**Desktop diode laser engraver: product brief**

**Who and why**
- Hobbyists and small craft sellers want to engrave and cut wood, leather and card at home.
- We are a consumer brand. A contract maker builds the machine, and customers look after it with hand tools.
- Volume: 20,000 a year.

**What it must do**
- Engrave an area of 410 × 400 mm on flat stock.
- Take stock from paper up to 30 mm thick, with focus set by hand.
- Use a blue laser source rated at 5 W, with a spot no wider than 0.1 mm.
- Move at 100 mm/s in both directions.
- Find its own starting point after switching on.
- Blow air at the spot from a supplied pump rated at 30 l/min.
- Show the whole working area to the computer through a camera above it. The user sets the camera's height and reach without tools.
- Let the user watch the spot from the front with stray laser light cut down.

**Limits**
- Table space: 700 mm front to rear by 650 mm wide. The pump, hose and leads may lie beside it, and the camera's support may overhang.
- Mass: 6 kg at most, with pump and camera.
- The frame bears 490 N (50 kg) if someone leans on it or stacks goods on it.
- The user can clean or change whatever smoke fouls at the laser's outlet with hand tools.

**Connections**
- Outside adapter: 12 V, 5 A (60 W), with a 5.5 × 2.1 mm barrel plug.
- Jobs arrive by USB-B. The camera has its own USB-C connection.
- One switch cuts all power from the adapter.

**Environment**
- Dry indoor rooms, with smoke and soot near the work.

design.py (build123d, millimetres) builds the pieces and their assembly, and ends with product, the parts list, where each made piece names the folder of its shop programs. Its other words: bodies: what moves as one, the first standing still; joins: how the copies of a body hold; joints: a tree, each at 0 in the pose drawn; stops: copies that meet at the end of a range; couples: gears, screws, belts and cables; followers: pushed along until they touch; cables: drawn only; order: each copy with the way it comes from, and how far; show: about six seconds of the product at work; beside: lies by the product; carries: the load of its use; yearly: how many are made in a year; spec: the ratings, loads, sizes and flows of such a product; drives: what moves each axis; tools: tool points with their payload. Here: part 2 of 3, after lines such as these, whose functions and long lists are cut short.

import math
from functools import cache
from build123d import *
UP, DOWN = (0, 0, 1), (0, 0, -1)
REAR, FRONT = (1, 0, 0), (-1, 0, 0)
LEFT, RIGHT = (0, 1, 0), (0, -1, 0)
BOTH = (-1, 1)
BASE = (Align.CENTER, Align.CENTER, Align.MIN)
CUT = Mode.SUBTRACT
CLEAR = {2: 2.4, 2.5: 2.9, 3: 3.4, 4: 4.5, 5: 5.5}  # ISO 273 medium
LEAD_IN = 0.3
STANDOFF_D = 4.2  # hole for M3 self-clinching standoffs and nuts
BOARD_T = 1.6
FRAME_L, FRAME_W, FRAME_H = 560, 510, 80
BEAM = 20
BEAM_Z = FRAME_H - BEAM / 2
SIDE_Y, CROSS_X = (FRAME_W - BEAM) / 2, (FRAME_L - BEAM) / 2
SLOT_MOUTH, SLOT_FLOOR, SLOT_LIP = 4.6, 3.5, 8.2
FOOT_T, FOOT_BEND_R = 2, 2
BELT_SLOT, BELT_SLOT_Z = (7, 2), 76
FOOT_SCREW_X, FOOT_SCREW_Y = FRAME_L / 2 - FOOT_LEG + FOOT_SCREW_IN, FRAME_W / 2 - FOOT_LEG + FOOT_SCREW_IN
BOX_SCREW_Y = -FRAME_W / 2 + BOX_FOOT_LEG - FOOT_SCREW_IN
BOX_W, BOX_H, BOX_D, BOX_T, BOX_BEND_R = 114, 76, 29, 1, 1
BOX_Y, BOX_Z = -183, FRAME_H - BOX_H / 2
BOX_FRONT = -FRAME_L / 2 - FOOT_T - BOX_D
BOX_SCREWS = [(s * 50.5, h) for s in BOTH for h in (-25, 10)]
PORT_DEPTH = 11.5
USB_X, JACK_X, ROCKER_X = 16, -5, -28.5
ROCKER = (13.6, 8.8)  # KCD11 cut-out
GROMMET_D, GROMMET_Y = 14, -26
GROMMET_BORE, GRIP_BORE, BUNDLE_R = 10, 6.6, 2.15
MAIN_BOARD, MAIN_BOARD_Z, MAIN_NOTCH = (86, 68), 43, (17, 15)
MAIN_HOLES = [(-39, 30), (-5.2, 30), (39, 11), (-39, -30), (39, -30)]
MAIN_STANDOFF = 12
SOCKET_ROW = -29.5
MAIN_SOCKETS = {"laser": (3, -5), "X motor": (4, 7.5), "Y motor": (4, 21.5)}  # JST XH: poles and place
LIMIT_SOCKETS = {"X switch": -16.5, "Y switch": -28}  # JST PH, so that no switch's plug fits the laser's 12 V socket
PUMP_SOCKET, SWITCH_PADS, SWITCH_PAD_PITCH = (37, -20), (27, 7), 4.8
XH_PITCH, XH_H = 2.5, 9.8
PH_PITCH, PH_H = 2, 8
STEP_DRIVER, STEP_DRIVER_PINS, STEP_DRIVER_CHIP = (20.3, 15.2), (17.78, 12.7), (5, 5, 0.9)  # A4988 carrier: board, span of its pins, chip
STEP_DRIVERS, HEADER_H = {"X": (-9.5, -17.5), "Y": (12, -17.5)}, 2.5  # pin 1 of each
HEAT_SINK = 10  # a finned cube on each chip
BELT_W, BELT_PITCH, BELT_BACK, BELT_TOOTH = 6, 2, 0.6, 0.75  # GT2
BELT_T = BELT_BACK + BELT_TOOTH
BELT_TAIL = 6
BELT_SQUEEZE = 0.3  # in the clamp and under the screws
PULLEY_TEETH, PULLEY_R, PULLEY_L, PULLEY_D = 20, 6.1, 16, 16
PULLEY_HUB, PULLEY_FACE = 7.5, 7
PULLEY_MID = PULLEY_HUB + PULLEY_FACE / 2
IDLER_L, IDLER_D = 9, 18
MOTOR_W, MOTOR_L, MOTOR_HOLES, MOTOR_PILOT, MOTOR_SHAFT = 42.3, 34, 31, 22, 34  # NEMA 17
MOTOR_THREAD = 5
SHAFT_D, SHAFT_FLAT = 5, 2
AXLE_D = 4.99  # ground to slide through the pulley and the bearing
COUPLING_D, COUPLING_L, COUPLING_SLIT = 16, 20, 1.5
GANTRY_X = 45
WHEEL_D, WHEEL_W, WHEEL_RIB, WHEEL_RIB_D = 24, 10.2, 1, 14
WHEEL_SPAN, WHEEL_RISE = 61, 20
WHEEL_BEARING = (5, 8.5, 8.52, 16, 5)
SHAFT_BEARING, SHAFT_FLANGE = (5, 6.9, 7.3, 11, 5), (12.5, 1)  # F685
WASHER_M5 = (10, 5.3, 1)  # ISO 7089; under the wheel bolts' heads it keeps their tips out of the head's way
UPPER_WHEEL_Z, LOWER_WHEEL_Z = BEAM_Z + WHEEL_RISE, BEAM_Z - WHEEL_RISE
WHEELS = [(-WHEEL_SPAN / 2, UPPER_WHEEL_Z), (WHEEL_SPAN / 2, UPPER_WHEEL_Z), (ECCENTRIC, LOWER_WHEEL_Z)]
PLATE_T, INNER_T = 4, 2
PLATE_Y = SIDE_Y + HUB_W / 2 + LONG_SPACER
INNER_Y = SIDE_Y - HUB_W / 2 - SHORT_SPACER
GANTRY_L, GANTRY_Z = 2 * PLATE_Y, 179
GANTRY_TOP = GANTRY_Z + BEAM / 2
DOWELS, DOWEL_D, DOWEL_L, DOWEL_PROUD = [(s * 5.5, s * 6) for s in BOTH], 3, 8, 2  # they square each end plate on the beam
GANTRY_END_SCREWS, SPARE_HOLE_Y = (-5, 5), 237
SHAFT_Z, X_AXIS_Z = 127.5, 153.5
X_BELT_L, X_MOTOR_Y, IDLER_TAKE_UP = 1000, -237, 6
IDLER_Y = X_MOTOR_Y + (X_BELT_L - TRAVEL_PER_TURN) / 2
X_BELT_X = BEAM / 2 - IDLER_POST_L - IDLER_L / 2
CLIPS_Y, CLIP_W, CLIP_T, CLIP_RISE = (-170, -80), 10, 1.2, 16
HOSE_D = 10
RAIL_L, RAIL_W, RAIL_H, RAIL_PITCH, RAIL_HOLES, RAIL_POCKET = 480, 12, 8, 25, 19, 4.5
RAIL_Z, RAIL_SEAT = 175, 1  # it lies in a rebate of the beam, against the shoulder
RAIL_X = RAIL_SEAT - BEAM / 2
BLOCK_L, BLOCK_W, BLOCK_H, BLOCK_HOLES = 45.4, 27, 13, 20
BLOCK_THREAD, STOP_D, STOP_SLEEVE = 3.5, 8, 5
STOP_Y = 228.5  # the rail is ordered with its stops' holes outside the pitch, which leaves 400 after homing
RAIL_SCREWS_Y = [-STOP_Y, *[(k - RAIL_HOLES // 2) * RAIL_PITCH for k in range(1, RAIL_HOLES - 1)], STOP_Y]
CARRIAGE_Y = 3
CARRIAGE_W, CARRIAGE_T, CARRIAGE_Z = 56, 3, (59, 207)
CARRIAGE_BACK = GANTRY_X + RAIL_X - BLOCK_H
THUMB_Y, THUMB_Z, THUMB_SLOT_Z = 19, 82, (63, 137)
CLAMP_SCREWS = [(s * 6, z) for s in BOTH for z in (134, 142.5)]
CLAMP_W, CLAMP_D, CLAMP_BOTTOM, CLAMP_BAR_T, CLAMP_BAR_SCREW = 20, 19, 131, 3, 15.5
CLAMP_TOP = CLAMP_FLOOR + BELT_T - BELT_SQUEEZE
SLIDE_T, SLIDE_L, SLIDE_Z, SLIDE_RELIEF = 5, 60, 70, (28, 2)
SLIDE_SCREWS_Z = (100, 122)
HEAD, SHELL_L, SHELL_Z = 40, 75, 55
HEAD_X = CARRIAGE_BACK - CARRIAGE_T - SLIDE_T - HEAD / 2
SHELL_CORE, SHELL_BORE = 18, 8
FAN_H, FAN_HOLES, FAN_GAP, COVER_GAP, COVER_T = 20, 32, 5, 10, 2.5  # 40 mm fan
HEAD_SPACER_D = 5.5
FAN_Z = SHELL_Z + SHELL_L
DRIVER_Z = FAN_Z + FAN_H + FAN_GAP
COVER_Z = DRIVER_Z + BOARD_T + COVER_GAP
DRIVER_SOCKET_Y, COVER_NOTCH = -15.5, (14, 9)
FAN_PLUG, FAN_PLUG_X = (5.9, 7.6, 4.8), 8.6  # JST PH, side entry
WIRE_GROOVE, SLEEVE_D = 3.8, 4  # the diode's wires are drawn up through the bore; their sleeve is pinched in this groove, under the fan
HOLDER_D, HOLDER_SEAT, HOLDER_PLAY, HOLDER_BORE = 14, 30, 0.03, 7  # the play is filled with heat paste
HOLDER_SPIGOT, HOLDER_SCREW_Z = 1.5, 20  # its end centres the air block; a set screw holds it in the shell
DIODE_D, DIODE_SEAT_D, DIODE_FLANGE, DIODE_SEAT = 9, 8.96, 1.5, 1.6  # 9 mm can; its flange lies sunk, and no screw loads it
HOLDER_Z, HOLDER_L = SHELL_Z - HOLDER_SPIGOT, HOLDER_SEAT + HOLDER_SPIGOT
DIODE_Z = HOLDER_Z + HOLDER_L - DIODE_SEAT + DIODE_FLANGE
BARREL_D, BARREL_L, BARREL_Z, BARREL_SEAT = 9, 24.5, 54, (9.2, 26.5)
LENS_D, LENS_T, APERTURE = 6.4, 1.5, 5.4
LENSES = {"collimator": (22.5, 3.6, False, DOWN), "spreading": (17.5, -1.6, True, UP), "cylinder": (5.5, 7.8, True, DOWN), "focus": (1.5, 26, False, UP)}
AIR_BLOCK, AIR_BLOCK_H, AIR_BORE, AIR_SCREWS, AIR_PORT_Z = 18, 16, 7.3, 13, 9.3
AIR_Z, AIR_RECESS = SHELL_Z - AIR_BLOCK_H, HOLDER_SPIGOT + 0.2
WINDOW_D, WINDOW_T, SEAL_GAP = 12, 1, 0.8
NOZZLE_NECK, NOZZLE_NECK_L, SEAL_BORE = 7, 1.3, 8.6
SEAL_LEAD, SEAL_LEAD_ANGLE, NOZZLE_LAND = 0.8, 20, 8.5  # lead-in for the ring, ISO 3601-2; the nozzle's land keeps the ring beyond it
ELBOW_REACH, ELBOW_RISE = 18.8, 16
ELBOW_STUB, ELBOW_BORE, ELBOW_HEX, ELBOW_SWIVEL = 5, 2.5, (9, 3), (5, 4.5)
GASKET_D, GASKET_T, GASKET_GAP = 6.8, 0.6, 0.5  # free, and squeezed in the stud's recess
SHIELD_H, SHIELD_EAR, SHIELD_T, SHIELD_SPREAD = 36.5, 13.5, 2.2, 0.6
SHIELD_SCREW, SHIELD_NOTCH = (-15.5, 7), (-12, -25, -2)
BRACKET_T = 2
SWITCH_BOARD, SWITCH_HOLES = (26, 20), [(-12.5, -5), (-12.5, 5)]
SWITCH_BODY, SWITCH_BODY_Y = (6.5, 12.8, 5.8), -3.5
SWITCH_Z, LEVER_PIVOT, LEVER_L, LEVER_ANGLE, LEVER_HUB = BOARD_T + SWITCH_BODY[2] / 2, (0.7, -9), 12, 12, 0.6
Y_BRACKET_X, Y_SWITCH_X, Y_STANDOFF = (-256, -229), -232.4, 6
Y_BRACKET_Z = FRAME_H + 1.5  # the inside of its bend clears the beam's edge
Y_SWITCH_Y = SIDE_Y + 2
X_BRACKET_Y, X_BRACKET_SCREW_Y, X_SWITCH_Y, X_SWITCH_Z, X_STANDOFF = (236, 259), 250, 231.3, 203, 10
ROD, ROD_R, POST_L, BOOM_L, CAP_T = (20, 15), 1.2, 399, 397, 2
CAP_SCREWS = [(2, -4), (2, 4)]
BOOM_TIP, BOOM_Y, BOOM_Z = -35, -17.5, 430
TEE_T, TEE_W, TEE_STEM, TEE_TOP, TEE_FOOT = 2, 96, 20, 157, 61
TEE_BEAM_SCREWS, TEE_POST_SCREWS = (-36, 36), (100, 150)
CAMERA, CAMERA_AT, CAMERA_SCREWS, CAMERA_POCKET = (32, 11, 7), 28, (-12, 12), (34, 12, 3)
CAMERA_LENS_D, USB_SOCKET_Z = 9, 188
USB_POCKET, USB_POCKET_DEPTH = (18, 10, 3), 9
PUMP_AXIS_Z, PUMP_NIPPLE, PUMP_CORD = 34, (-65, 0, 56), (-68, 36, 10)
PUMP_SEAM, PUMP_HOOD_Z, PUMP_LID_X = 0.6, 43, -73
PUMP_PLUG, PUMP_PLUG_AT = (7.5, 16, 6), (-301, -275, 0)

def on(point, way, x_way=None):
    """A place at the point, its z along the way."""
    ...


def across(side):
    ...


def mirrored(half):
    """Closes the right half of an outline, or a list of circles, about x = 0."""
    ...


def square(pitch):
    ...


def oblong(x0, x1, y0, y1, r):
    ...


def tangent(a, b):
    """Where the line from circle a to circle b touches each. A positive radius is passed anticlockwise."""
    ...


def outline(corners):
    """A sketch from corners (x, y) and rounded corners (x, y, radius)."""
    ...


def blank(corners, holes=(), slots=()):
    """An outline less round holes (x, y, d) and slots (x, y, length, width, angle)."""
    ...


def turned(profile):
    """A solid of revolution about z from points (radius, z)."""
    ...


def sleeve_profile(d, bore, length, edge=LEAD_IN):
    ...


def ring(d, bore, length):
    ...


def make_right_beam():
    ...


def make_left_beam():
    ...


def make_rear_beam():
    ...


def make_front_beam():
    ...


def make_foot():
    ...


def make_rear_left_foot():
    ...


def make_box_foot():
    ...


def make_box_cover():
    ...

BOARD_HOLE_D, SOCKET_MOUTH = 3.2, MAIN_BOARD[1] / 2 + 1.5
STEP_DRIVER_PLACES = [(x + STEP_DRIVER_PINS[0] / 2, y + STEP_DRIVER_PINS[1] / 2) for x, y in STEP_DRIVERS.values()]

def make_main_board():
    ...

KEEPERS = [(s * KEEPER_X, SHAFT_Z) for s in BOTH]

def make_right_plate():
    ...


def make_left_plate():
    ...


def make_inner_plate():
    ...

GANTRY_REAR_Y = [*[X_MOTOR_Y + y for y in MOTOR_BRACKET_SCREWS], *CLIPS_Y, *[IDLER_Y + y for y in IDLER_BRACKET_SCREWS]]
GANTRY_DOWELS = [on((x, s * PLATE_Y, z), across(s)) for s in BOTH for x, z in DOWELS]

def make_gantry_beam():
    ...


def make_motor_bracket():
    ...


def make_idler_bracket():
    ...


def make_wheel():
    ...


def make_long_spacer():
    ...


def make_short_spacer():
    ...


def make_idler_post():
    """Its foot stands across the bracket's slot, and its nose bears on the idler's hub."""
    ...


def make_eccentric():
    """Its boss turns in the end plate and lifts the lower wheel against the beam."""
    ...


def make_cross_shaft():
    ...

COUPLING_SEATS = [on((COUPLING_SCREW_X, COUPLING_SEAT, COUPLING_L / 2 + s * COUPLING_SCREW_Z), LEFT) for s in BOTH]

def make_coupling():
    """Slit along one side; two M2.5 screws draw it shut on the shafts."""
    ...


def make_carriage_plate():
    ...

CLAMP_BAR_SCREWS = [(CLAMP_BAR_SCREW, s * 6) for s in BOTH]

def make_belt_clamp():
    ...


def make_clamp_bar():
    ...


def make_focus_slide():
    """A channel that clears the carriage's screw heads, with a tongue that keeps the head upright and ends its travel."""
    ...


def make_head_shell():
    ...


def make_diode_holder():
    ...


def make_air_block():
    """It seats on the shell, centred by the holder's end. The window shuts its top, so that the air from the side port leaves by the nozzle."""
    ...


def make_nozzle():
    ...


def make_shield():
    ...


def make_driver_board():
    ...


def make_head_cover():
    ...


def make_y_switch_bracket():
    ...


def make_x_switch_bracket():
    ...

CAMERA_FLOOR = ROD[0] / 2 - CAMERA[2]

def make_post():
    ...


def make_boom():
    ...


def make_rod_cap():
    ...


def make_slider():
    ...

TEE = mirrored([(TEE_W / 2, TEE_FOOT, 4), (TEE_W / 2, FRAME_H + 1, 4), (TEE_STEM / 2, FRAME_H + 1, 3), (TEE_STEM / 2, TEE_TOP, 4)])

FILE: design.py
TEE_HOLES = [*[(y, BEAM_Z, CLEAR[4]) for y in TEE_BEAM_SCREWS], *[(0, z, CLEAR[4]) for z in TEE_POST_SCREWS]]


def make_tee_plate():
    with BuildPart() as part:
        extrude(blank(TEE, TEE_HOLES), TEE_T, dir=UP)
    return part.part


# ---------------------------------------------------------------- bought: fasteners

BUTTON_HEADS = {3: (5.7, 1.65, 2), 4: (7.6, 2.2, 2.5), 5: (9.5, 2.75, 3)}  # ISO 7380: diameter, height, key
CAP_HEADS = {2: (3.8, 2, 1.5), 2.5: (4.5, 2.5, 2), 3: (5.5, 3, 2.5)}  # ISO 4762
LOCK_NUTS = {4: (7, 3.2, 5), 5: (8, 4.7, 6.2)}  # ISO 10511: flats, body, height
FLAT_HEADS = {2.5: (5.6, 1.55, 1.5), 3: (6.72, 1.86, 2)}  # ISO 10642


def screw(m, length, head, top, key):
    """A shank below z = 0, the head's profile, and a hexagon socket in its top."""
    with BuildPart() as part:
        add(turned([(0, -length), (0.38 * m, -length), (m / 2, 0.12 * m - length), *head, (0, top)]))
        with BuildSketch(Plane.XY.offset(top)):
            RegularPolygon(key / 2, 6, major_radius=False)
        extrude(amount=-0.45 * m, mode=CUT)
    return part.part


@cache
def make_button_screw(m, length):
    d, h, key = BUTTON_HEADS[m]
    return screw(m, length, [(m / 2, 0), (d / 2, 0), (d / 2, 0.15 * h), (0.45 * d, 0.42 * h), (0.35 * d, 0.76 * h), (0.22 * d, h)], h, key)


@cache
def make_cap_screw(m, length):
    d, h, key = CAP_HEADS[m]
    return screw(m, length, [(m / 2, 0), (d / 2, 0), (d / 2, 0.9 * h), (0.45 * d, h)], h, key)


@cache
def make_flat_screw(m, length):
    d, h, key = FLAT_HEADS[m]
    return screw(m, length, [(m / 2, -h), (d / 2, 0)], 0, key)


def make_set_screw(m, length):
    return screw(m, length, [(m / 2, 0)], 0, m / 2)


def make_dowel():
    with BuildPart() as part:
        Cylinder(DOWEL_D / 2, DOWEL_L, align=BASE)
        chamfer(part.edges().filter_by(GeomType.CIRCLE), LEAD_IN)
    return part.part


def make_thumb_screw(m, length, d, h):
    with BuildPart() as part:
        add(screw(m, length, [(m / 2, 0), (d / 2, 0), (d / 2, h - 0.5), (d / 2 - 0.5, h)], h, 0.6 * m))
        with PolarLocations(d / 2, 20):
            Box(0.4, 0.4, h, rotation=(0, 0, 45), align=BASE, mode=CUT)
    return part.part


def make_lock_nut(m):
    flats, body, height = LOCK_NUTS[m]
    with BuildPart() as part:
        with BuildSketch():
            RegularPolygon(flats / 2, 6, major_radius=False)
        extrude(amount=body)
        add(turned([(0, body), (0.47 * flats, body), (0.4 * flats, height), (0, height)]))
        Hole(m / 2)
    return part.part


def make_stop_screw():
    return screw(3, 12, [(3 / 2, 0), (STOP_D / 2, 0), (STOP_D / 2, 2.5), (STOP_D / 2 - 0.5, 3)], 3, 2)


def make_slot_nut(m):
    """For a 20 series slot: z = 0 bears under the lips."""
    section = mirrored([(3.9, -2.7), (5, -1.4), (5, 0), (2.9, 0), (2.9, 1)])
    with BuildPart() as part:
        extrude(Plane.YZ * outline(section), 5, both=True)
        Hole(m / 2)
    return part.part


def make_clinch_nut():
    return turned([(1.5, -0.9), (STANDOFF_D / 2, -0.9), (STANDOFF_D / 2, 0), (3.15, 0), (3.15, 1.5), (1.5, 1.5)])


def make_o_ring(bore, cord):
    with BuildPart() as part:
        Torus((bore + cord) / 2, cord / 2)
    return part.part


def make_inner_ring(bearing):
    return ring(bearing[1], bearing[0], bearing[4])


def make_outer_ring(bearing):
    return turned(sleeve_profile(bearing[3], bearing[2], bearing[4]))


def make_flanged_ring():
    with BuildPart() as part:
        add(make_outer_ring(SHAFT_BEARING))
        add(ring(SHAFT_FLANGE[0], SHAFT_BEARING[2], SHAFT_FLANGE[1]))
    return part.part


# ---------------------------------------------------------------- bought: drives

TIE_POCKET = 2.5
MOTOR_SOCKET = (0, MOTOR_W / 2 + 2.5, 5 - MOTOR_L)


def make_motor_body():
    """Its face is z = 0, and its socket looks along +y."""
    with BuildPart() as part:
        for z, length, corner in ((0, 8, 4), (-8, 16, 6), (-24, 10, 4)):
            with BuildSketch(Plane.XY.offset(z)) as cap:
                Rectangle(MOTOR_W, MOTOR_W)
                chamfer(cap.vertices(), corner)
            extrude(amount=-length)
        Cylinder(MOTOR_PILOT / 2, 2, align=BASE)
        with Locations((0, MOTOR_W / 2 + 1.25, MOTOR_SOCKET[2])):
            Box(16, 2.5, 10)
        with Locations(MOTOR_SOCKET):
            Box(14, 8, 4.5, mode=CUT)
        Hole(SHAFT_D / 2 + 0.03)
        with Locations(*square(MOTOR_HOLES)):
            Hole(3 / 2, MOTOR_THREAD)
        with Locations((0, 0, -MOTOR_L)):
            Hole(9 / 2, 3)
            with Locations(*square(MOTOR_HOLES)):
                Hole(6 / 2, TIE_POCKET)
    return part.part


def make_motor_rotor():
    with BuildPart() as part:
        add(turned([(0, 1 - MOTOR_L), (4, 1 - MOTOR_L), (4, 2.97 - MOTOR_L), (SHAFT_D / 2, 2.97 - MOTOR_L), (SHAFT_D / 2, 2.03), (4, 2.03), (4, 2.6), (SHAFT_D / 2, 2.6),
                    (SHAFT_D / 2, MOTOR_SHAFT - LEAD_IN), (SHAFT_D / 2 - LEAD_IN, MOTOR_SHAFT), (0, MOTOR_SHAFT)]))
        with Locations((SHAFT_FLAT, 0, 6)):
            Box(SHAFT_D, SHAFT_D, MOTOR_SHAFT, align=(Align.MIN, Align.CENTER, Align.MIN), mode=CUT)
    return part.part


def make_motor_tie_screw():
    """The cross-recessed head that shows in the motor's rear cap."""
    with BuildPart() as part:
        Cylinder(2.75, 2.2, align=BASE)
        fillet(part.edges().sort_by(Axis.Z)[-1], 1)
        with Locations((0, 0, 2.2)):
            with PolarLocations(0, 2, angular_range=180):
                Box(3, 0.7, 2.6, mode=CUT)
    return part.part


def make_motor_plug():
    with BuildPart() as part:
        Box(14.1, 8, 4.5)
        with Locations((0, 3.5, 0)):
            Box(15.5, 1, 5.5)
    return part.part


def toothed_rim(z, width):
    """Twenty GT2 grooves round the tips' circle."""
    with BuildPart() as part:
        with BuildSketch(Plane.XY.offset(z)):
            Circle(PULLEY_R)
            with PolarLocations(PULLEY_R - 0.2, PULLEY_TEETH):
                Circle(0.58, mode=CUT)
        extrude(amount=width)
    return part.part


PULLEY_SCREWS = [REAR, LEFT]


def make_pulley():
    with BuildPart() as part:
        Cylinder(PULLEY_D / 2, PULLEY_HUB, align=BASE)
        add(toothed_rim(PULLEY_HUB, PULLEY_FACE))
        with Locations((0, 0, PULLEY_HUB + PULLEY_FACE)):
            Cylinder(PULLEY_D / 2, PULLEY_L - PULLEY_HUB - PULLEY_FACE, align=BASE)
        Hole(SHAFT_D / 2)
        with Locations(*[on((0, 0, PULLEY_HUB / 2), way) for way in PULLEY_SCREWS]):
            Cylinder(3 / 2, PULLEY_D, align=BASE, mode=CUT)
    return part.part


def make_idler_wheel():
    with BuildPart() as part:
        add(toothed_rim(-PULLEY_FACE / 2, PULLEY_FACE))
        with Locations(*[(0, 0, s * (PULLEY_FACE / 2 + 0.4)) for s in BOTH]):
            Cylinder(IDLER_D / 2, 0.8)
        Hole(7.06 / 2)
        with Locations(*[(0, 0, s * IDLER_L / 2) for s in BOTH]):
            Hole(9 / 2, 1.03)
    return part.part


def make_idler_hub():
    h = IDLER_L / 2
    return turned([(2.5, -h), (4, -h), (4, 1 - h), (3.5, 1 - h), (3.5, h - 1), (4, h - 1), (4, h), (2.5, h)])


def belt_face(wheels, closed, toothed):
    """One face of a belt round wheels (x, y, radius to the teeth's roots); the teeth lie on its left."""
    shift = 0 if toothed else BELT_BACK
    circles = [(x, y, r + shift) for x, y, r in wheels]
    runs = [tangent(a, b) for a, b in zip(circles, circles[1:] + circles[:closed])]
    edges = []
    for k, (start, end) in enumerate(runs):
        along, points = (end - start).normalized(), [start]
        inward = Vector(-along.Y, along.X) * BELT_TOOTH
        for n in range(int(((end - start).length - 5) / BELT_PITCH) if toothed else 0):
            middle = start + along * (3.5 + n * BELT_PITCH)
            points += [middle - along * 0.6, middle - along * 0.3 + inward, middle + along * 0.3 + inward, middle + along * 0.6]
        edges += [Edge.make_line(p, q) for p, q in zip(points, [*points[1:], end])]
        if closed or k + 1 < len(runs):
            edges.append(Edge.make_tangent_arc(end, along, runs[(k + 1) % len(runs)][0]))
    return edges


def make_x_belt():
    wheels = [(X_MOTOR_Y, 0, PULLEY_R), (IDLER_Y, 0, PULLEY_R)]
    with BuildPart() as part:
        extrude(Face(Wire(belt_face(wheels, True, False)), [Wire(belt_face(wheels, True, True))]), BELT_W / 2, both=True)
    return part.part


def open_belt(half, middle=()):
    """A length of belt, teeth down, that runs round the same wheels on both sides of its middle."""
    wheels = [*half, *middle, *[(-x, z, r) for x, z, r in reversed(half)]]
    teeth, back = belt_face(wheels, False, True), belt_face(wheels, False, False)
    ends = [Edge.make_line(teeth[0] @ 0, back[0] @ 0), Edge.make_line(teeth[-1] @ 1, back[-1] @ 1)]
    with BuildPart() as part:
        extrude(Face(Wire([*teeth, *back, *ends])), BELT_W / 2, both=True)
    return part.part


def make_y_belt():
    """It lies on the slot's floor, pinched at both ends, and its tails pass through the feet."""
    floor, tail, bend = BEAM_Z + SLOT_FLOOR + BELT_TOOTH, BELT_SLOT_Z + 0.1, 3
    return open_belt([(FRAME_L / 2 + FOOT_T + BELT_TAIL, tail - bend, bend), (FRAME_L / 2 + 0.5, tail - bend, bend), (CROSS_X + 3, floor + bend, -bend)])


def make_y_belt_loop():
    """Where the gantry lifts the belt: under a wheel, over the pulley, under the other wheel."""
    lifts_at = (WHEEL_SPAN / 2 + 9, BEAM_Z + SLOT_FLOOR + BELT_T, 0)
    return open_belt([lifts_at, (WHEEL_SPAN / 2, UPPER_WHEEL_Z, -WHEEL_D / 2 - BELT_BACK)], [(0, SHAFT_Z, PULLEY_R)])


def rail_section(play):
    with BuildSketch() as sketch:
        with Locations((0, RAIL_H / 2)):
            Rectangle(RAIL_W + 2 * play, RAIL_H + 2 * play)
        with Locations(*[(s * RAIL_W / 2, 5.5) for s in BOTH]):
            Circle(1.2 - play, mode=CUT)
    return sketch.sketch


def make_rail():
    with BuildPart() as part:
        extrude(Plane.YZ * rail_section(0), RAIL_L / 2, both=True)
        with Locations(*[(x, 0, RAIL_H) for x in RAIL_SCREWS_Y]):
            CounterBoreHole(3.5 / 2, 6 / 2, RAIL_POCKET)
    return part.part


def make_guide_block():
    with BuildPart() as part:
        with Locations((0, 0, 3)):
            Box(32.4, BLOCK_W, BLOCK_H - 3, align=BASE)
            Box(BLOCK_L, BLOCK_W - 1, BLOCK_H - 3.5, align=BASE)
        extrude(Plane.YZ * rail_section(0.02), BLOCK_L, both=True, mode=CUT)
        with Locations(*[(x, y, BLOCK_H) for x, y in square(BLOCK_HOLES)]):
            Hole(3 / 2, BLOCK_THREAD)
    return part.part


# ---------------------------------------------------------------- bought: head, electrics and air


def make_fan_frame():
    with BuildPart() as part:
        with BuildSketch():
            RectangleRounded(HEAD, HEAD, 3)
        extrude(amount=FAN_H)
        with BuildSketch(Plane.XY.offset(3)):
            Rectangle(HEAD, HEAD)
            Circle(HEAD / 2 - 0.2, mode=CUT)
            with Locations(*square(FAN_HOLES)):
                Circle(3.4, mode=CUT)
        extrude(amount=FAN_H - 6, mode=CUT)
        Hole(38 / 2)
        Cylinder(10, 2.5, align=BASE)
        with PolarLocations(14.5, 4, 45):
            Box(10, 2, 2.5, align=BASE)
        Cylinder(3, 14, align=BASE)
        with Locations(*square(FAN_HOLES)):
            Hole(CLEAR[3] / 2)
    return part.part


def make_fan_rotor():
    with BuildPart() as part:
        with Locations((0, 0, 3)):
            Cylinder(10, FAN_H - 4, align=BASE)
        with Locations((0, 0, 11)):
            with PolarLocations(13.4, 7):
                Box(8, 0.8, 14, rotation=(35, 0, 0))
        Hole(3.03, 14.03)
    return part.part


def make_laser_diode():
    """The flange's back is z = 0, and it shines along z."""
    with BuildPart() as part:
        add(turned([(0, 0), (DIODE_D / 2, 0), (DIODE_D / 2, DIODE_FLANGE), (3.35, DIODE_FLANGE), (3.35, 5), (0, 5)]))
        with Locations((0, -1.3, -3), (0, 1.3, -3)):
            Cylinder(0.3, 6)
    return part.part


def make_lens_barrel():
    """A key in the slot at its lower end turns the cylinder lenses to the diode's stripe."""
    with BuildPart() as part:
        add(turned(sleeve_profile(BARREL_D, APERTURE, BARREL_L)))
        with Locations(*[(0, 0, z) for z, *_ in LENSES.values()]):
            Cylinder(LENS_D / 2, LENS_T, mode=CUT)
        Box(BARREL_D, 1, 1, mode=CUT)
    return part.part


def make_lens(kind):
    """A flat rim, and one curved face that looks along z. A negative radius is hollow."""
    _, radius, cylinder, _ = LENSES[kind]
    clear = APERTURE / 2 - 0.05
    centre = LENS_T / 2 - (math.sqrt(radius**2 - clear**2) if radius > 0 else 0.7 * radius)
    with BuildPart() as face:
        with Locations((0, 0, centre)):
            if cylinder:
                Cylinder(abs(radius), LENS_D, rotation=(0, 90, 0))
            else:
                Sphere(radius, rotation=(0, 90, 0))
        Cylinder(clear, LENS_D, align=BASE, mode=Mode.INTERSECT)
    with BuildPart() as part:
        Cylinder(LENS_D / 2, LENS_T)
        add(face.part, mode=Mode.ADD if radius > 0 else CUT)
    return part.part


def make_window():
    with BuildPart() as part:
        Cylinder(WINDOW_D / 2, WINDOW_T, align=BASE)
    return part.part


def make_elbow_stud():
    """M5 stub along +y. The hexagon seats on metal at the origin, round a recess for the seal."""
    with BuildPart() as part:
        with BuildSketch(Plane.XZ):
            RegularPolygon(ELBOW_HEX[0] / 2, 6, major_radius=False)
        extrude(amount=ELBOW_HEX[1])
        with Locations(on((0, 0, 0), LEFT)):
            Hole(GASKET_D / 2 + 0.15, GASKET_GAP)
        with Locations(on((0, ELBOW_STUB, 0), RIGHT)):
            Cylinder(ELBOW_SWIVEL[0] / 2, ELBOW_STUB + ELBOW_HEX[1] + ELBOW_SWIVEL[1], align=BASE)
            Hole(ELBOW_BORE / 2)
    return part.part

def make_elbow():
    """It swivels on the stud's sealed spigot, so that the barb can point up wherever the thread comes tight."""
    start = ELBOW_HEX[1] + ELBOW_SWIVEL[1]
    with BuildPart() as part:
        with BuildLine(Plane.YZ) as path:
            FilletPolyline((-start, 0), (-ELBOW_REACH, 0), (-ELBOW_REACH, ELBOW_RISE), radius=5)
        with BuildSketch(Plane.XZ.offset(start)):
            Circle(2.5)
            Circle(1.6, mode=CUT)
        sweep(path=path.line)
        with Locations(on((0, -ELBOW_HEX[1], 0), RIGHT)):
            add(turned([(ELBOW_SWIVEL[0] / 2, 0), (4, 0), (4, ELBOW_SWIVEL[1] + 1), (2, ELBOW_SWIVEL[1] + 2), (2, ELBOW_SWIVEL[1]), (ELBOW_SWIVEL[0] / 2, ELBOW_SWIVEL[1])]))
        with Locations((0, -ELBOW_REACH, ELBOW_RISE)):
            add(turned([(2, -9), (4, -9), (3.4, -5), (4, -5), (3.2, 0), (2, 0)]))
    return part.part


def make_hose_clip():
    """A P-clip: its doubled tab lies on x = 0, round the screw at the origin."""
    centre = (HOSE_D / 2 + CLIP_T, CLIP_RISE)
    with BuildPart() as part:
        with BuildSketch(Plane.XZ):
            with Locations(centre):
                Circle(HOSE_D / 2 + CLIP_T)
            add(outline(oblong(0, 2 * CLIP_T, -5, CLIP_RISE, 0)))
            with Locations(centre):
                Circle(HOSE_D / 2, mode=CUT)
        extrude(amount=CLIP_W / 2, both=True)
        with Locations(on((0, 0, 0), REAR)):
            Hole(CLEAR[4] / 2, 3)
    return part.part


def make_limit_switch():
    """A board with a microswitch at its +x edge and a plugged socket at the other."""
    length, width = SWITCH_BOARD
    with BuildPart() as part:
        extrude(blank(oblong(-length, 0, -width / 2, width / 2, 1), [(*p, BOARD_HOLE_D) for p in SWITCH_HOLES]), BOARD_T, dir=UP)
        with Locations((-SWITCH_BODY[0] / 2, SWITCH_BODY_Y, BOARD_T)):
            Box(*SWITCH_BODY, align=BASE)
        with Locations((4 - length, 0, BOARD_T)):
            Box(8, 10, 6, align=BASE)
        with Locations(*[(0.3, LEVER_PIVOT[1], SWITCH_Z + s * 2.45) for s in BOTH]):
            Box(1.8, 1.8, 0.9)
        with Locations((*LEVER_PIVOT, SWITCH_Z)):
            Cylinder(0.3, 5)
    return part.part


def make_switch_lever():
    with BuildPart() as part:
        Cylinder(LEVER_HUB, 3.9)
        with Locations(Rot(0, 0, -LEVER_ANGLE) * Pos(LEVER_HUB, 0, 0)):
            Box(0.25, LEVER_L, 3.9, align=(Align.MAX, Align.MIN, Align.CENTER))
        Hole(0.33)
    return part.part


def make_rocker_switch():
    with BuildPart() as part:
        with Locations((0, 0, -11)):
            Box(ROCKER[0] - 0.2, ROCKER[1] - 0.2, 11, align=BASE)
        Box(15, 10.5, 1, align=BASE)
        extrude(Plane.XZ * outline([(-5.8, 1), (5.8, 1), (5.8, 3.6), (0, 2), (-5.8, 2)]), 3.5, both=True)
        with Locations((-3.5, 0, -17.1), (3.5, 0, -17.1)):
            Box(0.6, 3.7, 6.1, align=BASE)
    return part.part


def make_usb_socket():
    """USB-B: it stands on z = 0 with its mouth at y = 0."""
    with BuildPart() as part:
        Box(12, 16, 11, align=(Align.CENTER, Align.MAX, Align.MIN))
        with BuildSketch(Plane.XZ):
            add(outline(mirrored([(4.2, 1.8), (4.2, 8), (2.8, 9.6)])))
            with Locations((0, 5.5)):
                Rectangle(5.6, 3.2, mode=CUT)
        extrude(amount=9, mode=CUT)
    return part.part


def make_power_jack():
    with BuildPart() as part:
        Box(9, 14, 11, align=(Align.CENTER, Align.MAX, Align.MIN))
        with BuildSketch(Plane.XZ):
            with Locations((0, 6.5)):
                Circle(3.15)
                Circle(1, mode=CUT)
        extrude(amount=9, mode=CUT)
    return part.part


@cache
def make_plug(poles):
    """A JST XH socket with its plug in."""
    with BuildPart() as part:
        Box(poles * XH_PITCH + 2.4, 5.8, 7, align=BASE)
        Box(poles * XH_PITCH + 0.8, 4.1, XH_H, align=BASE)
    return part.part


def make_limit_plug():
    """A JST PH socket of three poles with its plug in."""
    with BuildPart() as part:
        Box(3 * PH_PITCH + 1.9, 4.5, 6, align=BASE)
        Box(3 * PH_PITCH + 0.8, 3.4, PH_H, align=BASE)
    return part.part


def make_fan_plug():
    """A JST PH socket with its plug in. The socket's mouth is at y = 0."""
    width, length, height = FAN_PLUG
    with BuildPart() as part:
        Box(width, length, height, align=(Align.CENTER, Align.MAX, Align.MIN))
        with Locations((0, 0, height / 2)):
            Box(width - 1.2, 4, height - 1)
    return part.part


def make_pump_plug():
    """A latched plug in its socket, both on leads."""
    width, length, height = PUMP_PLUG
    with BuildPart() as part:
        Box(width, length / 2, height, align=(Align.CENTER, Align.MIN, Align.MIN))
        Box(width - 1.5, length, height - 1, align=BASE)
        Box(2.5, length / 2, height + 1.5, align=BASE)
    return part.part


def make_stepper_driver():
    """A carrier on two pin headers, with its chip in the middle and the current's trimmer at one end."""
    with BuildPart() as part:
        with Locations(*[(0, s * STEP_DRIVER_PINS[1] / 2) for s in BOTH]):
            Box(STEP_DRIVER[0], HEADER_H, HEADER_H, align=BASE)
        with Locations((0, 0, HEADER_H)):
            Box(*STEP_DRIVER, BOARD_T, align=BASE)
        with Locations((0, 0, HEADER_H + BOARD_T)):
            Box(*STEP_DRIVER_CHIP, align=BASE)
            with Locations((8, 0)):
                Cylinder(1.5, 1.2, align=BASE)
    return part.part


def make_heat_sink():
    with BuildPart() as part:
        Box(HEAT_SINK, HEAT_SINK, HEAT_SINK, align=BASE)
        with Locations((0, 0, 2)):
            with GridLocations(2.3, 0, 4, 1):
                Box(1.5, HEAT_SINK, HEAT_SINK, align=BASE, mode=CUT)
    return part.part


def make_grommet(bore):
    r, b = GROMMET_D / 2, bore / 2
    return turned([(b, -1.5), (r + 1, -1.5), (r + 1.5, 0), (r, 0), (r, BOX_T), (r + 1.5, BOX_T), (r + 1, BOX_T + 1.5), (b, BOX_T + 1.5)])


def make_camera():
    length, width, height = CAMERA
    with BuildPart() as part:
        with BuildSketch():
            RectangleRounded(length, width, 3)
        extrude(amount=height)
        with Locations((0, 0, height)):
            Cylinder(CAMERA_LENS_D / 2, 1.5, align=BASE)
        with Locations((0, 0, height + 1.5)):
            Hole(2.5, 0.5)
        with Locations(*[(x, 0, height) for x in CAMERA_SCREWS]):
            CounterBoreHole(CLEAR[2] / 2, 2.2, 2.5)
    return part.part


def make_camera_socket():
    """USB-C: a mouth of 8.34 x 2.56 x 6.2 round the tongue. Its face is z = 0, and its soft body is a little larger than the pocket."""
    length, width, r = USB_POCKET
    with BuildPart() as part:
        with BuildSketch():
            RectangleRounded(length + 0.2, width + 0.2, r + 0.1)
        extrude(amount=-USB_POCKET_DEPTH)
        with BuildSketch():
            SlotOverall(8.34, 2.56)
        extrude(amount=-6.2, mode=CUT)
        with Locations((0, 0, -6.2)):
            Box(6.7, 0.7, 5.7, align=BASE)
    return part.part


def make_air_pump():
    """Magnet housing, a valve head on each side, and the pipes that meet in the front chamber. The origin lies under the heads' axis."""
    housing = [(-60, 0), (47, 0), (47, 46, 2), (34, 61, 2), (-46, 61, 2), (-60, 44, 2)]
    chamber = mirrored([(36, 0), (36, 23), (59, 23, 4), (59, 33, 4), (37, 33), (22, 47, 2)])
    with BuildPart() as part:
        extrude(Plane.XZ * outline(housing), 36, both=True)
        chamfer([e for s in (0, -1) for e in part.faces().sort_by(Axis.Y)[s].edges() if e.center().Z > 1], 1.5)
        extrude(Plane.YZ.offset(-77) * outline(chamber), 17, dir=REAR)
        # Seams: under the hood, and round the chamber's lid
        with BuildSketch(Plane.XY.offset(PUMP_HOOD_Z)):
            with Locations((-6.5, 0)):
                Rectangle(109, 74)
                Rectangle(107 - 2 * PUMP_SEAM, 72 - 2 * PUMP_SEAM, mode=CUT)
            with Locations((-60, 0)):
                Rectangle(4, 70, mode=CUT)
        extrude(amount=PUMP_SEAM, mode=CUT)
        with BuildSketch(Plane.YZ.offset(PUMP_LID_X)):
            add(outline(chamber))
            offset(amount=-PUMP_SEAM, mode=CUT)
        extrude(amount=PUMP_SEAM, mode=CUT)
        with Locations(on(PUMP_CORD, LEFT)):
            Cone(3.5, 2.5, 5, align=BASE)
        with Locations((-3, 0, 61)):
            Hole(2, 2)
        with Locations(PUMP_NIPPLE):
            add(turned([(0, -11), (5.5, -11), (5.5, -7), (3.8, -7), (4.2, -3), (3.4, 0), (0, 0)]))
            Hole(2.5, 20)
        for side in BOTH:
            face = Plane((0, side * 36, PUMP_AXIS_Z), x_dir=REAR, z_dir=across(side))
            with BuildSketch(face):
                RectangleRounded(56, 52, 6)
            extrude(amount=5)
            with Locations(face.offset(5).location):
                Cone(25, 16, 11, align=BASE)
                with Locations(*[(x * 23, y * 21) for x, y in square(2)]):
                    add(turned([(0, 0), (3.5, 0), (3.5, 1.5), (2, 3), (0, 3)]))
                    with Locations((0, 0, 3)):
                        Box(3.4, 0.8, 2.6, mode=CUT)
                        Box(0.8, 3.4, 2.6, mode=CUT)
            with BuildSketch(face.offset(5)):
                with Locations((-13, 0), (13, 0)):
                    Circle(15)
            extrude(amount=20)
            with Locations(on((-60, side * 53.5, 28), REAR)):
                Cylinder(4.5, 36, align=BASE)
                with Locations((0, 0, 8)):
                    Cylinder(5.3, 18, align=BASE)
            with Locations((-57, side * 47, 28)):
                Box(8, 20, 10)
    return part.part


# ---------------------------------------------------------------- places

SIDES = (-1, 1)  # right, left
CORNERS = [(1, -1), (1, 1), (-1, 1), (-1, -1)]  # rear right, rear left, front left, front right
PLATE_OUT = PLATE_Y + PLATE_T
BEAM_BACK = GANTRY_X + BEAM / 2
WHEEL_PLACES = [(GANTRY_X + x, s, z) for s in SIDES for x, z in WHEELS]
Y_MOTOR = on((GANTRY_X, -PLATE_OUT, SHAFT_Z), LEFT, FRONT)
X_MOTOR = on((BEAM_BACK + PLATE_T, X_MOTOR_Y, X_AXIS_Z), FRONT, RIGHT)
MOTORS = [Y_MOTOR, X_MOTOR]
PULLEYS = [
    on((GANTRY_X, -SIDE_Y - PULLEY_MID, SHAFT_Z), LEFT, FRONT),
    on((GANTRY_X, SIDE_Y - PULLEY_MID, SHAFT_Z), LEFT, FRONT),
    on((GANTRY_X + X_BELT_X + PULLEY_MID, X_MOTOR_Y, X_AXIS_Z), FRONT, RIGHT),
]
SET_SCREW_TIPS = [(SHAFT_FLAT, SHAFT_D / 2), (AXLE_D / 2, AXLE_D / 2), (SHAFT_FLAT, SHAFT_D / 2)]
COUPLING = on((GANTRY_X, MOTOR_SHAFT - PLATE_OUT + 1 - COUPLING_L / 2, SHAFT_Z), LEFT, DOWN)
SHAFT_END = on((GANTRY_X, PLATE_OUT + SHAFT_FLANGE[1], SHAFT_Z), RIGHT)
IDLER = on((GANTRY_X + X_BELT_X, IDLER_Y, X_AXIS_Z), REAR)
RAIL = on((GANTRY_X + RAIL_X, 0, RAIL_Z), FRONT, LEFT)
HEAD_AT = Pos(HEAD_X, CARRIAGE_Y, 0)
LENS_PLACES = {kind: HEAD_AT * on((0, 0, BARREL_Z + z), way, REAR) for kind, (z, _, _, way) in LENSES.items()}
AIR_PORT = HEAD_AT * Pos(0, -AIR_BLOCK / 2, AIR_Z + AIR_PORT_Z)
WIRE_Z = FAN_Z - SLEEVE_D / 2
CARRIAGE_FRONT = CARRIAGE_BACK - CARRIAGE_T
BOX = on((BOX_FRONT, BOX_Y, BOX_Z), REAR, LEFT)
BOARD = on((-FRAME_L / 2 - MAIN_STANDOFF, BOX_Y, MAIN_BOARD_Z), FRONT, RIGHT)
Y_SWITCH = Pos(Y_SWITCH_X, Y_SWITCH_Y, Y_BRACKET_Z + Y_STANDOFF)
X_SWITCH = on((GANTRY_X - BEAM / 2 - X_STANDOFF, X_SWITCH_Y, X_SWITCH_Z), FRONT, RIGHT)
SWITCHES = [Y_SWITCH, X_SWITCH]
POST = Pos(CROSS_X, 0, FRAME_H)
BOOM = on((BOOM_TIP, BOOM_Y, BOOM_Z), REAR, DOWN)
CAPS = [POST * Pos(0, 0, POST_L), BOOM * Pos(0, 0, BOOM_L), BOOM * Rot(180, 0, 0)]
CAMERA_PLACE = BOOM * on((CAMERA_FLOOR, 0, CAMERA_AT), REAR, UP)
NUT_DEPTH = BEAM / 2 - SLOT_LIP
KNOB_THREAD = 8
END_SCREWS_Y = [-FOOT_SCREW_Y, FOOT_SCREW_Y, FOOT_SCREW_Y, BOX_SCREW_Y]

if __name__ == "__main__":
    foot, inner_plate, wheel, eccentric, rod_cap = make_foot(), make_inner_plate(), make_wheel(), make_eccentric(), make_rod_cap()
    long_spacer, short_spacer, lock_nut, set_screw = make_long_spacer(), make_short_spacer(), make_lock_nut(5), make_set_screw(3, 5)
    tee_plate, post_nut, stop_screw, stop_sleeve = make_tee_plate(), make_lock_nut(4), make_stop_screw(), ring(4.5, 3.2, STOP_SLEEVE)
    wheel_inner, wheel_outer, shim = make_inner_ring(WHEEL_BEARING), make_outer_ring(WHEEL_BEARING), ring(8, 5.1, WHEEL_RIB)
    nut_m5, nut_m4, clinch_nut, hose_clip = make_slot_nut(5), make_slot_nut(4), make_clinch_nut(), make_hose_clip()
    motor_body, motor_rotor, motor_plug, pulley, y_belt = make_motor_body(), make_motor_rotor(), make_motor_plug(), make_pulley(), make_y_belt()
    fan_spacer, cover_spacer, washer = ring(HEAD_SPACER_D, 3.2, FAN_GAP), ring(HEAD_SPACER_D, 3.2, COVER_GAP), ring(9, 4.3, 0.8)
    board_standoff, y_standoff, x_standoff = (ring(STANDOFF_D, 3, length) for length in (MAIN_STANDOFF, Y_STANDOFF, X_STANDOFF))
    focus_screw, shield_screw, knob = make_thumb_screw(4, 8, 9, 6), make_thumb_screw(3, 6, 8, 4), make_thumb_screw(5, KNOB_THREAD, 13, 7)
    limit_switch, lever, limit_plug, y_belt_loop = make_limit_switch(), make_switch_lever(), make_limit_plug(), make_y_belt_loop()
    washer_m5, dowel, tie_screw, stepper_driver, heat_sink = ring(*WASHER_M5), make_dowel(), make_motor_tie_screw(), make_stepper_driver(), make_heat_sink()
    bearings = [on((x, s * SIDE_Y + t * WHEEL_RIB / 2, z), across(t)) for x, s, z in WHEEL_PLACES for t in BOTH]

    assembly = Compound(children=[
        # Frame
        Pos(0, -SIDE_Y, BEAM_Z) * make_right_beam(),  # Right beam-1
        Pos(0, SIDE_Y, BEAM_Z) * make_left_beam(),  # Left beam-1
        on((CROSS_X, 0, BEAM_Z), UP, RIGHT) * make_rear_beam(),  # Rear beam-1
        on((-CROSS_X, 0, BEAM_Z), UP, RIGHT) * make_front_beam(),  # Front beam-1
        *[on((-s * FRAME_L / 2, s * FRAME_W / 2, 0), UP, across(-s)) * foot for s in SIDES],  # Foot
        on((FRAME_L / 2, FRAME_W / 2, 0), UP, FRONT) * make_rear_left_foot(),  # Rear left foot-1
        Pos(-FRAME_L / 2, -FRAME_W / 2, 0) * make_box_foot(),  # Box foot-1
        *[on((e * CROSS_X, s * (FRAME_W / 2 + FOOT_T), BEAM_Z), across(s)) * make_button_screw(5, 30) for e, s in CORNERS],  # Corner screw
        *[on((e * FOOT_SCREW_X, s * (FRAME_W / 2 + FOOT_T), BEAM_Z), across(s)) * make_button_screw(5, 12) for e, s in CORNERS],  # Side screw
        *[on((e * (FRAME_L / 2 + FOOT_T), s * SIDE_Y, BEAM_Z), (e, 0, 0)) * make_button_screw(5, 8) for e, s in CORNERS],  # End screw
        *[on((e * (FRAME_L / 2 + FOOT_T), y, BEAM_Z), (e, 0, 0)) * make_button_screw(5, 8) for (e, s), y in zip(CORNERS, END_SCREWS_Y)],  # Foot screw
        *[on((e * (FRAME_L / 2 - NUT_DEPTH), y, BEAM_Z), (e, 0, 0), LEFT) * nut_m5 for (e, s), y in zip(CORNERS, END_SCREWS_Y)],  # Foot nut
        *[on((0, s * SIDE_Y, 0), RIGHT, REAR) * y_belt for s in SIDES],  # Y belt
        *[on((GANTRY_X, s * SIDE_Y, 0), RIGHT, REAR) * y_belt_loop for s in SIDES],  # Y belt loop
        *[Pos(e * CROSS_X, s * SIDE_Y, FRAME_H - NUT_DEPTH) * nut_m5 for e, s in CORNERS],  # Belt nut
        *[Pos(e * CROSS_X, s * SIDE_Y, BEAM_Z + SLOT_FLOOR + BELT_T - BELT_SQUEEZE + 6) * make_button_screw(5, 6) for e, s in CORNERS],  # Belt screw
        # Control box
        BOX * make_box_cover(),  # Box cover-1
        *[BOX * on((x, y, BOX_D - BOX_T), DOWN) * clinch_nut for x, y in BOX_SCREWS],  # Cover nut
        *[BOX * Pos(x, y, BOX_D + FOOT_T) * make_button_screw(3, 6) for x, y in BOX_SCREWS],  # Cover screw
        BOX * on((BOX_T - BOX_W / 2, GROMMET_Y, BOX_D / 2), FRONT) * make_grommet(GRIP_BORE),  # Cord grip-1
        BOX * on((BOX_W / 2 - BOX_T, GROMMET_Y, BOX_D / 2), REAR) * make_grommet(GROMMET_BORE),  # Grommet-1
        BOX * on((ROCKER_X, BOX_H / 2, PORT_DEPTH), LEFT, REAR) * make_rocker_switch(),  # Rocker switch-1
        BOARD * make_main_board(),  # Main board-1
        *[BOARD * Pos(x, y, -MAIN_STANDOFF) * board_standoff for x, y in MAIN_HOLES],  # Board standoff
        *[BOARD * Pos(x, y, BOARD_T) * make_button_screw(3, 6) for x, y in MAIN_HOLES],  # Board screw
        BOARD * Pos(-USB_X, SOCKET_MOUTH, BOARD_T) * make_usb_socket(),  # USB socket-1
        BOARD * Pos(-JACK_X, SOCKET_MOUTH, BOARD_T) * make_power_jack(),  # Power jack-1
        BOARD * Pos(*PUMP_SOCKET, BOARD_T) * make_plug(2),  # Two-pole plug-1
        *[BOARD * Pos(x, SOCKET_ROW, BOARD_T) * limit_plug for x in LIMIT_SOCKETS.values()],  # Limit plug
        BOARD * Pos(MAIN_SOCKETS["laser"][1], SOCKET_ROW, BOARD_T) * make_plug(3),  # Three-pole plug-1
        *[BOARD * Pos(x, SOCKET_ROW, BOARD_T) * make_plug(n) for n, x in MAIN_SOCKETS.values() if n == 4],  # Four-pole plug
        *[BOARD * Pos(x, y, BOARD_T) * stepper_driver for x, y in STEP_DRIVER_PLACES],  # Stepper driver
        *[BOARD * Pos(x, y, 2 * BOARD_T + HEADER_H + STEP_DRIVER_CHIP[2]) * heat_sink for x, y in STEP_DRIVER_PLACES],  # Heat sink
        # Gantry
        Pos(GANTRY_X, 0, GANTRY_Z) * make_gantry_beam(),  # Gantry beam-1
        *[Pos(GANTRY_X, 0, GANTRY_Z) * place * Pos(0, 0, DOWEL_PROUD - DOWEL_L) * dowel for place in GANTRY_DOWELS],  # Dowel
        on((GANTRY_X, -PLATE_Y, 0), RIGHT, REAR) * make_right_plate(),  # Right plate-1
        on((GANTRY_X, PLATE_OUT, 0), RIGHT, REAR) * make_left_plate(),  # Left plate-1
        *[on((GANTRY_X, y, 0), RIGHT, REAR) * inner_plate for y in (INNER_T - INNER_Y, INNER_Y)],  # Inner plate
        *[on((GANTRY_X + x, s * PLATE_OUT, GANTRY_Z), across(s)) * make_button_screw(4, 10) for s in SIDES for x in GANTRY_END_SCREWS],  # Plate screw
        *[on((x, s * SIDE_Y, z), LEFT) * wheel for x, s, z in WHEEL_PLACES],  # Wheel
        *[place * wheel_outer for place in bearings],  # Wheel bearing outer
        *[place * wheel_inner for place in bearings],  # Wheel bearing inner
        *[on((x, s * SIDE_Y - WHEEL_RIB / 2, z), LEFT) * shim for x, s, z in WHEEL_PLACES],  # Shim
        *[on((x, s * PLATE_Y, z), across(-s)) * long_spacer for x, s, z in WHEEL_PLACES if z > BEAM_Z],  # Long spacer
        *[on((x, s * INNER_Y, z), across(s)) * short_spacer for x, s, z in WHEEL_PLACES],  # Short spacer
        *[on((GANTRY_X, s * PLATE_Y, LOWER_WHEEL_Z), across(-s), REAR) * eccentric for s in SIDES],  # Eccentric
        *[on((x, s * PLATE_OUT, z), across(s)) * washer_m5 for x, s, z in WHEEL_PLACES],  # Wheel washer
        *[on((x, s * (PLATE_OUT + WASHER_M5[2]), z), across(s)) * make_button_screw(5, 40) for x, s, z in WHEEL_PLACES],  # Wheel bolt
        *[on((x, s * (INNER_Y - INNER_T), z), across(-s), UP) * lock_nut for x, s, z in WHEEL_PLACES],  # Wheel nut
        # Drives
        *[place * motor_body for place in MOTORS],  # Motor body
        *[place * motor_rotor for place in MOTORS],  # Motor rotor
        *[place * on((x, y, TIE_POCKET - MOTOR_L), DOWN) * tie_screw for place in MOTORS for x, y in square(MOTOR_HOLES)],  # Motor tie screw
        *[place * Pos(MOTOR_SOCKET) * motor_plug for place in MOTORS],  # Motor plug
        *[Y_MOTOR * Pos(x, y, PLATE_T) * make_button_screw(3, 8) for x, y in square(MOTOR_HOLES)],  # Y motor screw
        *[X_MOTOR * Pos(x, y, PLATE_T - 0.04) * make_flat_screw(3, 8) for x, y in square(MOTOR_HOLES)],  # X motor screw
        *[place * pulley for place in PULLEYS],  # Pulley
        *[place * Pos(0, 0, PULLEY_HUB / 2) * on(Vector(way) * (tip + 5), way) * set_screw for place, tips in zip(PULLEYS, SET_SCREW_TIPS) for way, tip in zip(PULLEY_SCREWS, tips)],  # Set screw
        COUPLING * make_coupling(),  # Coupling-1
        *[COUPLING * seat * make_cap_screw(2.5, 8) for seat in COUPLING_SEATS],  # Coupling screw
        SHAFT_END * make_cross_shaft(),  # Cross shaft-1
        SHAFT_END * make_flanged_ring(),  # Shaft bearing outer-1
        SHAFT_END * make_inner_ring(SHAFT_BEARING),  # Shaft bearing inner-1
        *[on((GANTRY_X + x, PLATE_OUT + SHAFT_FLANGE[1], z), LEFT) * make_button_screw(4, 5) for x, z in KEEPERS],  # Keeper screw
        on((BEAM_BACK, X_MOTOR_Y, 0), REAR, LEFT) * make_motor_bracket(),  # Motor bracket-1
        on((BEAM_BACK, IDLER_Y, 0), REAR, LEFT) * make_idler_bracket(),  # Idler bracket-1
        *[on((BEAM_BACK + PLATE_T, y, GANTRY_Z), REAR) * make_button_screw(4, 10) for y in GANTRY_REAR_Y if y not in CLIPS_Y],  # Bracket screw
        on((BEAM_BACK, IDLER_Y, X_AXIS_Z), FRONT) * make_idler_post(),  # Idler post-1
        IDLER * make_idler_wheel(),  # Idler wheel-1
        IDLER * make_idler_hub(),  # Idler hub-1
        on((BEAM_BACK + PLATE_T, IDLER_Y, X_AXIS_Z), REAR) * washer_m5,  # Idler washer-1
        on((BEAM_BACK + PLATE_T + WASHER_M5[2], IDLER_Y, X_AXIS_Z), REAR) * make_button_screw(5, 40),  # Idler bolt-1
        IDLER * on((0, 0, -IDLER_L / 2), DOWN) * lock_nut,  # Idler nut-1
        on((GANTRY_X + X_BELT_X, 0, X_AXIS_Z), REAR, LEFT) * make_x_belt(),  # X belt-1
        RAIL * make_rail(),  # Rail-1
        *[RAIL * Pos(y, 0, RAIL_H - RAIL_POCKET) * make_cap_screw(3, 8) for y in RAIL_SCREWS_Y[1:-1]],  # Rail screw
        *[RAIL * Pos(s * STOP_Y, 0, RAIL_H - RAIL_POCKET) * stop_sleeve for s in SIDES],  # Stop sleeve
        *[RAIL * Pos(s * STOP_Y, 0, RAIL_H - RAIL_POCKET + STOP_SLEEVE) * stop_screw for s in SIDES],  # Stop screw
        *[Pos(BEAM_BACK, y, GANTRY_Z) * hose_clip for y in CLIPS_Y],  # Hose clip
        *[on((BEAM_BACK + 2 * CLIP_T, y, GANTRY_Z), REAR) * make_button_screw(4, 8) for y in CLIPS_Y],  # Clip screw
        # Carriage
        RAIL * Pos(CARRIAGE_Y, 0, 0) * make_guide_block(),  # Guide block-1
        on((CARRIAGE_FRONT, CARRIAGE_Y, 0), REAR, LEFT) * make_carriage_plate(),  # Carriage plate-1
        *[on((CARRIAGE_FRONT, CARRIAGE_Y + y, RAIL_Z + z), FRONT) * make_button_screw(3, 6) for y, z in square(BLOCK_HOLES)],  # Block screw
        Pos(CARRIAGE_BACK, CARRIAGE_Y, 0) * make_belt_clamp(),  # Belt clamp-1
        *[on((CARRIAGE_FRONT, CARRIAGE_Y + y, z), FRONT) * make_button_screw(3, 8) for y, z in CLAMP_SCREWS],  # Clamp screw
        Pos(CARRIAGE_BACK, CARRIAGE_Y, CLAMP_TOP) * make_clamp_bar(),  # Clamp bar-1
        *[on((CARRIAGE_BACK + x, CARRIAGE_Y + y, CLAMP_BOTTOM), DOWN) * make_button_screw(3, 20) for x, y in CLAMP_BAR_SCREWS],  # Bar screw
        # Laser head
        on((CARRIAGE_FRONT - SLIDE_T, CARRIAGE_Y, SLIDE_Z), REAR, LEFT) * make_focus_slide(),  # Focus slide-1
        *[on((CARRIAGE_FRONT - SLIDE_RELIEF[1] - 0.04, CARRIAGE_Y, z), REAR) * make_flat_screw(3, 8) for z in SLIDE_SCREWS_Z],  # Slide screw
        *[on((CARRIAGE_BACK, CARRIAGE_Y + s * THUMB_Y, THUMB_Z), REAR) * washer for s in SIDES],  # Focus washer
        *[on((CARRIAGE_BACK + 0.8, CARRIAGE_Y + s * THUMB_Y, THUMB_Z), REAR) * focus_screw for s in SIDES],  # Focus screw
        HEAD_AT * Pos(0, 0, SHELL_Z) * make_head_shell(),  # Head shell-1
        HEAD_AT * Pos(0, 0, HOLDER_Z) * make_diode_holder(),  # Diode holder-1

        HEAD_AT * on((HOLDER_D / 2 - HOLDER_PLAY / 2 + 12, 0, SHELL_Z + HOLDER_SCREW_Z), REAR) * make_set_screw(4, 12),  # Holder screw-1
        HEAD_AT * on((0, 0, DIODE_Z), DOWN, REAR) * make_laser_diode(),  # Laser diode-1
        HEAD_AT * Pos(0, 0, BARREL_Z) * make_lens_barrel(),  # Lens barrel-1
        LENS_PLACES["collimator"] * make_lens("collimator"),  # Collimator-1
        LENS_PLACES["spreading"] * make_lens("spreading"),  # Spreading lens-1
        LENS_PLACES["cylinder"] * make_lens("cylinder"),  # Cylinder lens-1
        LENS_PLACES["focus"] * make_lens("focus"),  # Lens-1
        HEAD_AT * on((0, SHELL_BORE / 2, WIRE_Z), LEFT) * ring(SLEEVE_D, 3, (HEAD - SHELL_BORE) / 2),  # Wire sleeve-1
        HEAD_AT * Pos(0, 0, AIR_Z) * make_air_block(),  # Air block-1
        HEAD_AT * Pos(0, 0, HOLDER_Z - WINDOW_T) * make_window(),  # Window-1
        HEAD_AT * Pos(0, 0, HOLDER_Z - WINDOW_T - SEAL_GAP / 2) * make_o_ring(10, 1),  # Window seal-1
        *[HEAD_AT * on((x, y, AIR_Z), DOWN) * make_cap_screw(2, 20) for x, y in square(AIR_SCREWS)],  # Air block screw
        HEAD_AT * Pos(0, 0, AIR_Z) * make_nozzle(),  # Nozzle-1
        HEAD_AT * Pos(0, 0, AIR_Z + SEAL_LEAD + NOZZLE_NECK_L / 2) * make_o_ring(6.8, 1),  # Nozzle seal-1
        AIR_PORT * make_elbow_stud(),  # Elbow stud-1
        AIR_PORT * make_elbow(),  # Elbow-1
        AIR_PORT * on((0, 0, 0), RIGHT) * ring(GASKET_D, 5, GASKET_T),  # Elbow seal-1
        HEAD_AT * Pos(0, 0, SHELL_Z) * make_shield(),  # Shield-1
        *[HEAD_AT * on((SHIELD_SCREW[0], s * (HEAD / 2 + SHIELD_T + 0.2), SHELL_Z + SHIELD_SCREW[1]), across(s)) * shield_screw for s in SIDES],  # Shield screw
        HEAD_AT * Pos(0, 0, FAN_Z) * make_fan_frame(),  # Fan frame-1
        HEAD_AT * Pos(0, 0, FAN_Z) * make_fan_rotor(),  # Fan rotor-1
        *[HEAD_AT * Pos(x, y, FAN_Z + FAN_H) * fan_spacer for x, y in square(FAN_HOLES)],  # Fan spacer
        HEAD_AT * Pos(0, 0, DRIVER_Z) * make_driver_board(),  # Driver board-1
        HEAD_AT * Pos(0, DRIVER_SOCKET_Y, DRIVER_Z + BOARD_T) * make_plug(3),  # Three-pole plug-2
        HEAD_AT * Pos(FAN_PLUG_X, HEAD / 2, DRIVER_Z + BOARD_T) * make_fan_plug(),  # Fan plug-1
        *[HEAD_AT * Pos(x, y, DRIVER_Z + BOARD_T) * cover_spacer for x, y in square(FAN_HOLES)],  # Cover spacer
        HEAD_AT * Pos(0, 0, COVER_Z) * make_head_cover(),  # Head cover-1
        *[HEAD_AT * Pos(x, y, COVER_Z + COVER_T) * make_button_screw(3, 45) for x, y in square(FAN_HOLES)],  # Head screw
        # Limit switches
        on((0, SIDE_Y - BEAM / 2, Y_BRACKET_Z), REAR, DOWN) * make_y_switch_bracket(),  # Y switch bracket-1
        on((-FOOT_SCREW_X, SIDE_Y - BEAM / 2 - BRACKET_T, BEAM_Z), RIGHT) * make_button_screw(5, 10),  # Y bracket screw-1
        on((GANTRY_X - BEAM / 2, 0, GANTRY_TOP + BRACKET_T), LEFT, UP) * make_x_switch_bracket(),  # X switch bracket-1
        Pos(GANTRY_X, X_BRACKET_SCREW_Y, GANTRY_TOP + BRACKET_T) * make_button_screw(4, 12),  # X bracket screw-1
        *[Y_SWITCH * Pos(x, y, -Y_STANDOFF) * y_standoff for x, y in SWITCH_HOLES],  # Y standoff
        *[X_SWITCH * Pos(x, y, -X_STANDOFF) * x_standoff for x, y in SWITCH_HOLES],  # X standoff
        *[place * limit_switch for place in SWITCHES],  # Limit switch
        *[place * Pos(*LEVER_PIVOT, SWITCH_Z) * lever for place in SWITCHES],  # Switch lever
        *[place * Pos(x, y, BOARD_T) * make_button_screw(3, 6) for place in SWITCHES for x, y in SWITCH_HOLES],  # Switch screw
        # Camera mast
        POST * make_post(),  # Post-1
        *[on((CROSS_X + x, 0, 0), REAR, LEFT) * tee_plate for x in (-BEAM / 2 - TEE_T, BEAM / 2)],  # Tee plate
        *[on((CROSS_X + e * SLOT_LIP, y, BEAM_Z), (e, 0, 0), LEFT) * nut_m4 for e in BOTH for y in TEE_BEAM_SCREWS],  # Tee nut
        *[on((CROSS_X + e * (BEAM / 2 + TEE_T), y, BEAM_Z), (e, 0, 0)) * make_button_screw(4, 8) for e in BOTH for y in TEE_BEAM_SCREWS],  # Tee screw
        *[on((CROSS_X + BEAM / 2 + TEE_T, 0, z), REAR) * make_button_screw(4, 30) for z in TEE_POST_SCREWS],  # Post screw
        *[on((CROSS_X - BEAM / 2 - TEE_T, 0, z), FRONT) * post_nut for z in TEE_POST_SCREWS],  # Post nut
        Pos(CROSS_X, 0, BOOM_Z) * make_slider(),  # Slider-1
        *[on((CROSS_X, y + s * (ROD[1] / 2 + KNOB_THREAD), BOOM_Z), across(s)) * knob for s, y in zip(SIDES, (BOOM_Y, 0))],  # Knob
        BOOM * make_boom(),  # Boom-1
        *[place * rod_cap for place in CAPS],  # Rod cap
        *[place * Pos(x, y, CAP_T - 0.05) * make_flat_screw(2.5, 8) for place in CAPS for x, y in CAP_SCREWS],  # Cap screw
        CAMERA_PLACE * make_camera(),  # Camera-1
        *[CAMERA_PLACE * Pos(x, 0, CAMERA[2] - 2.5) * make_cap_screw(2, 8) for x in CAMERA_SCREWS],  # Camera screw
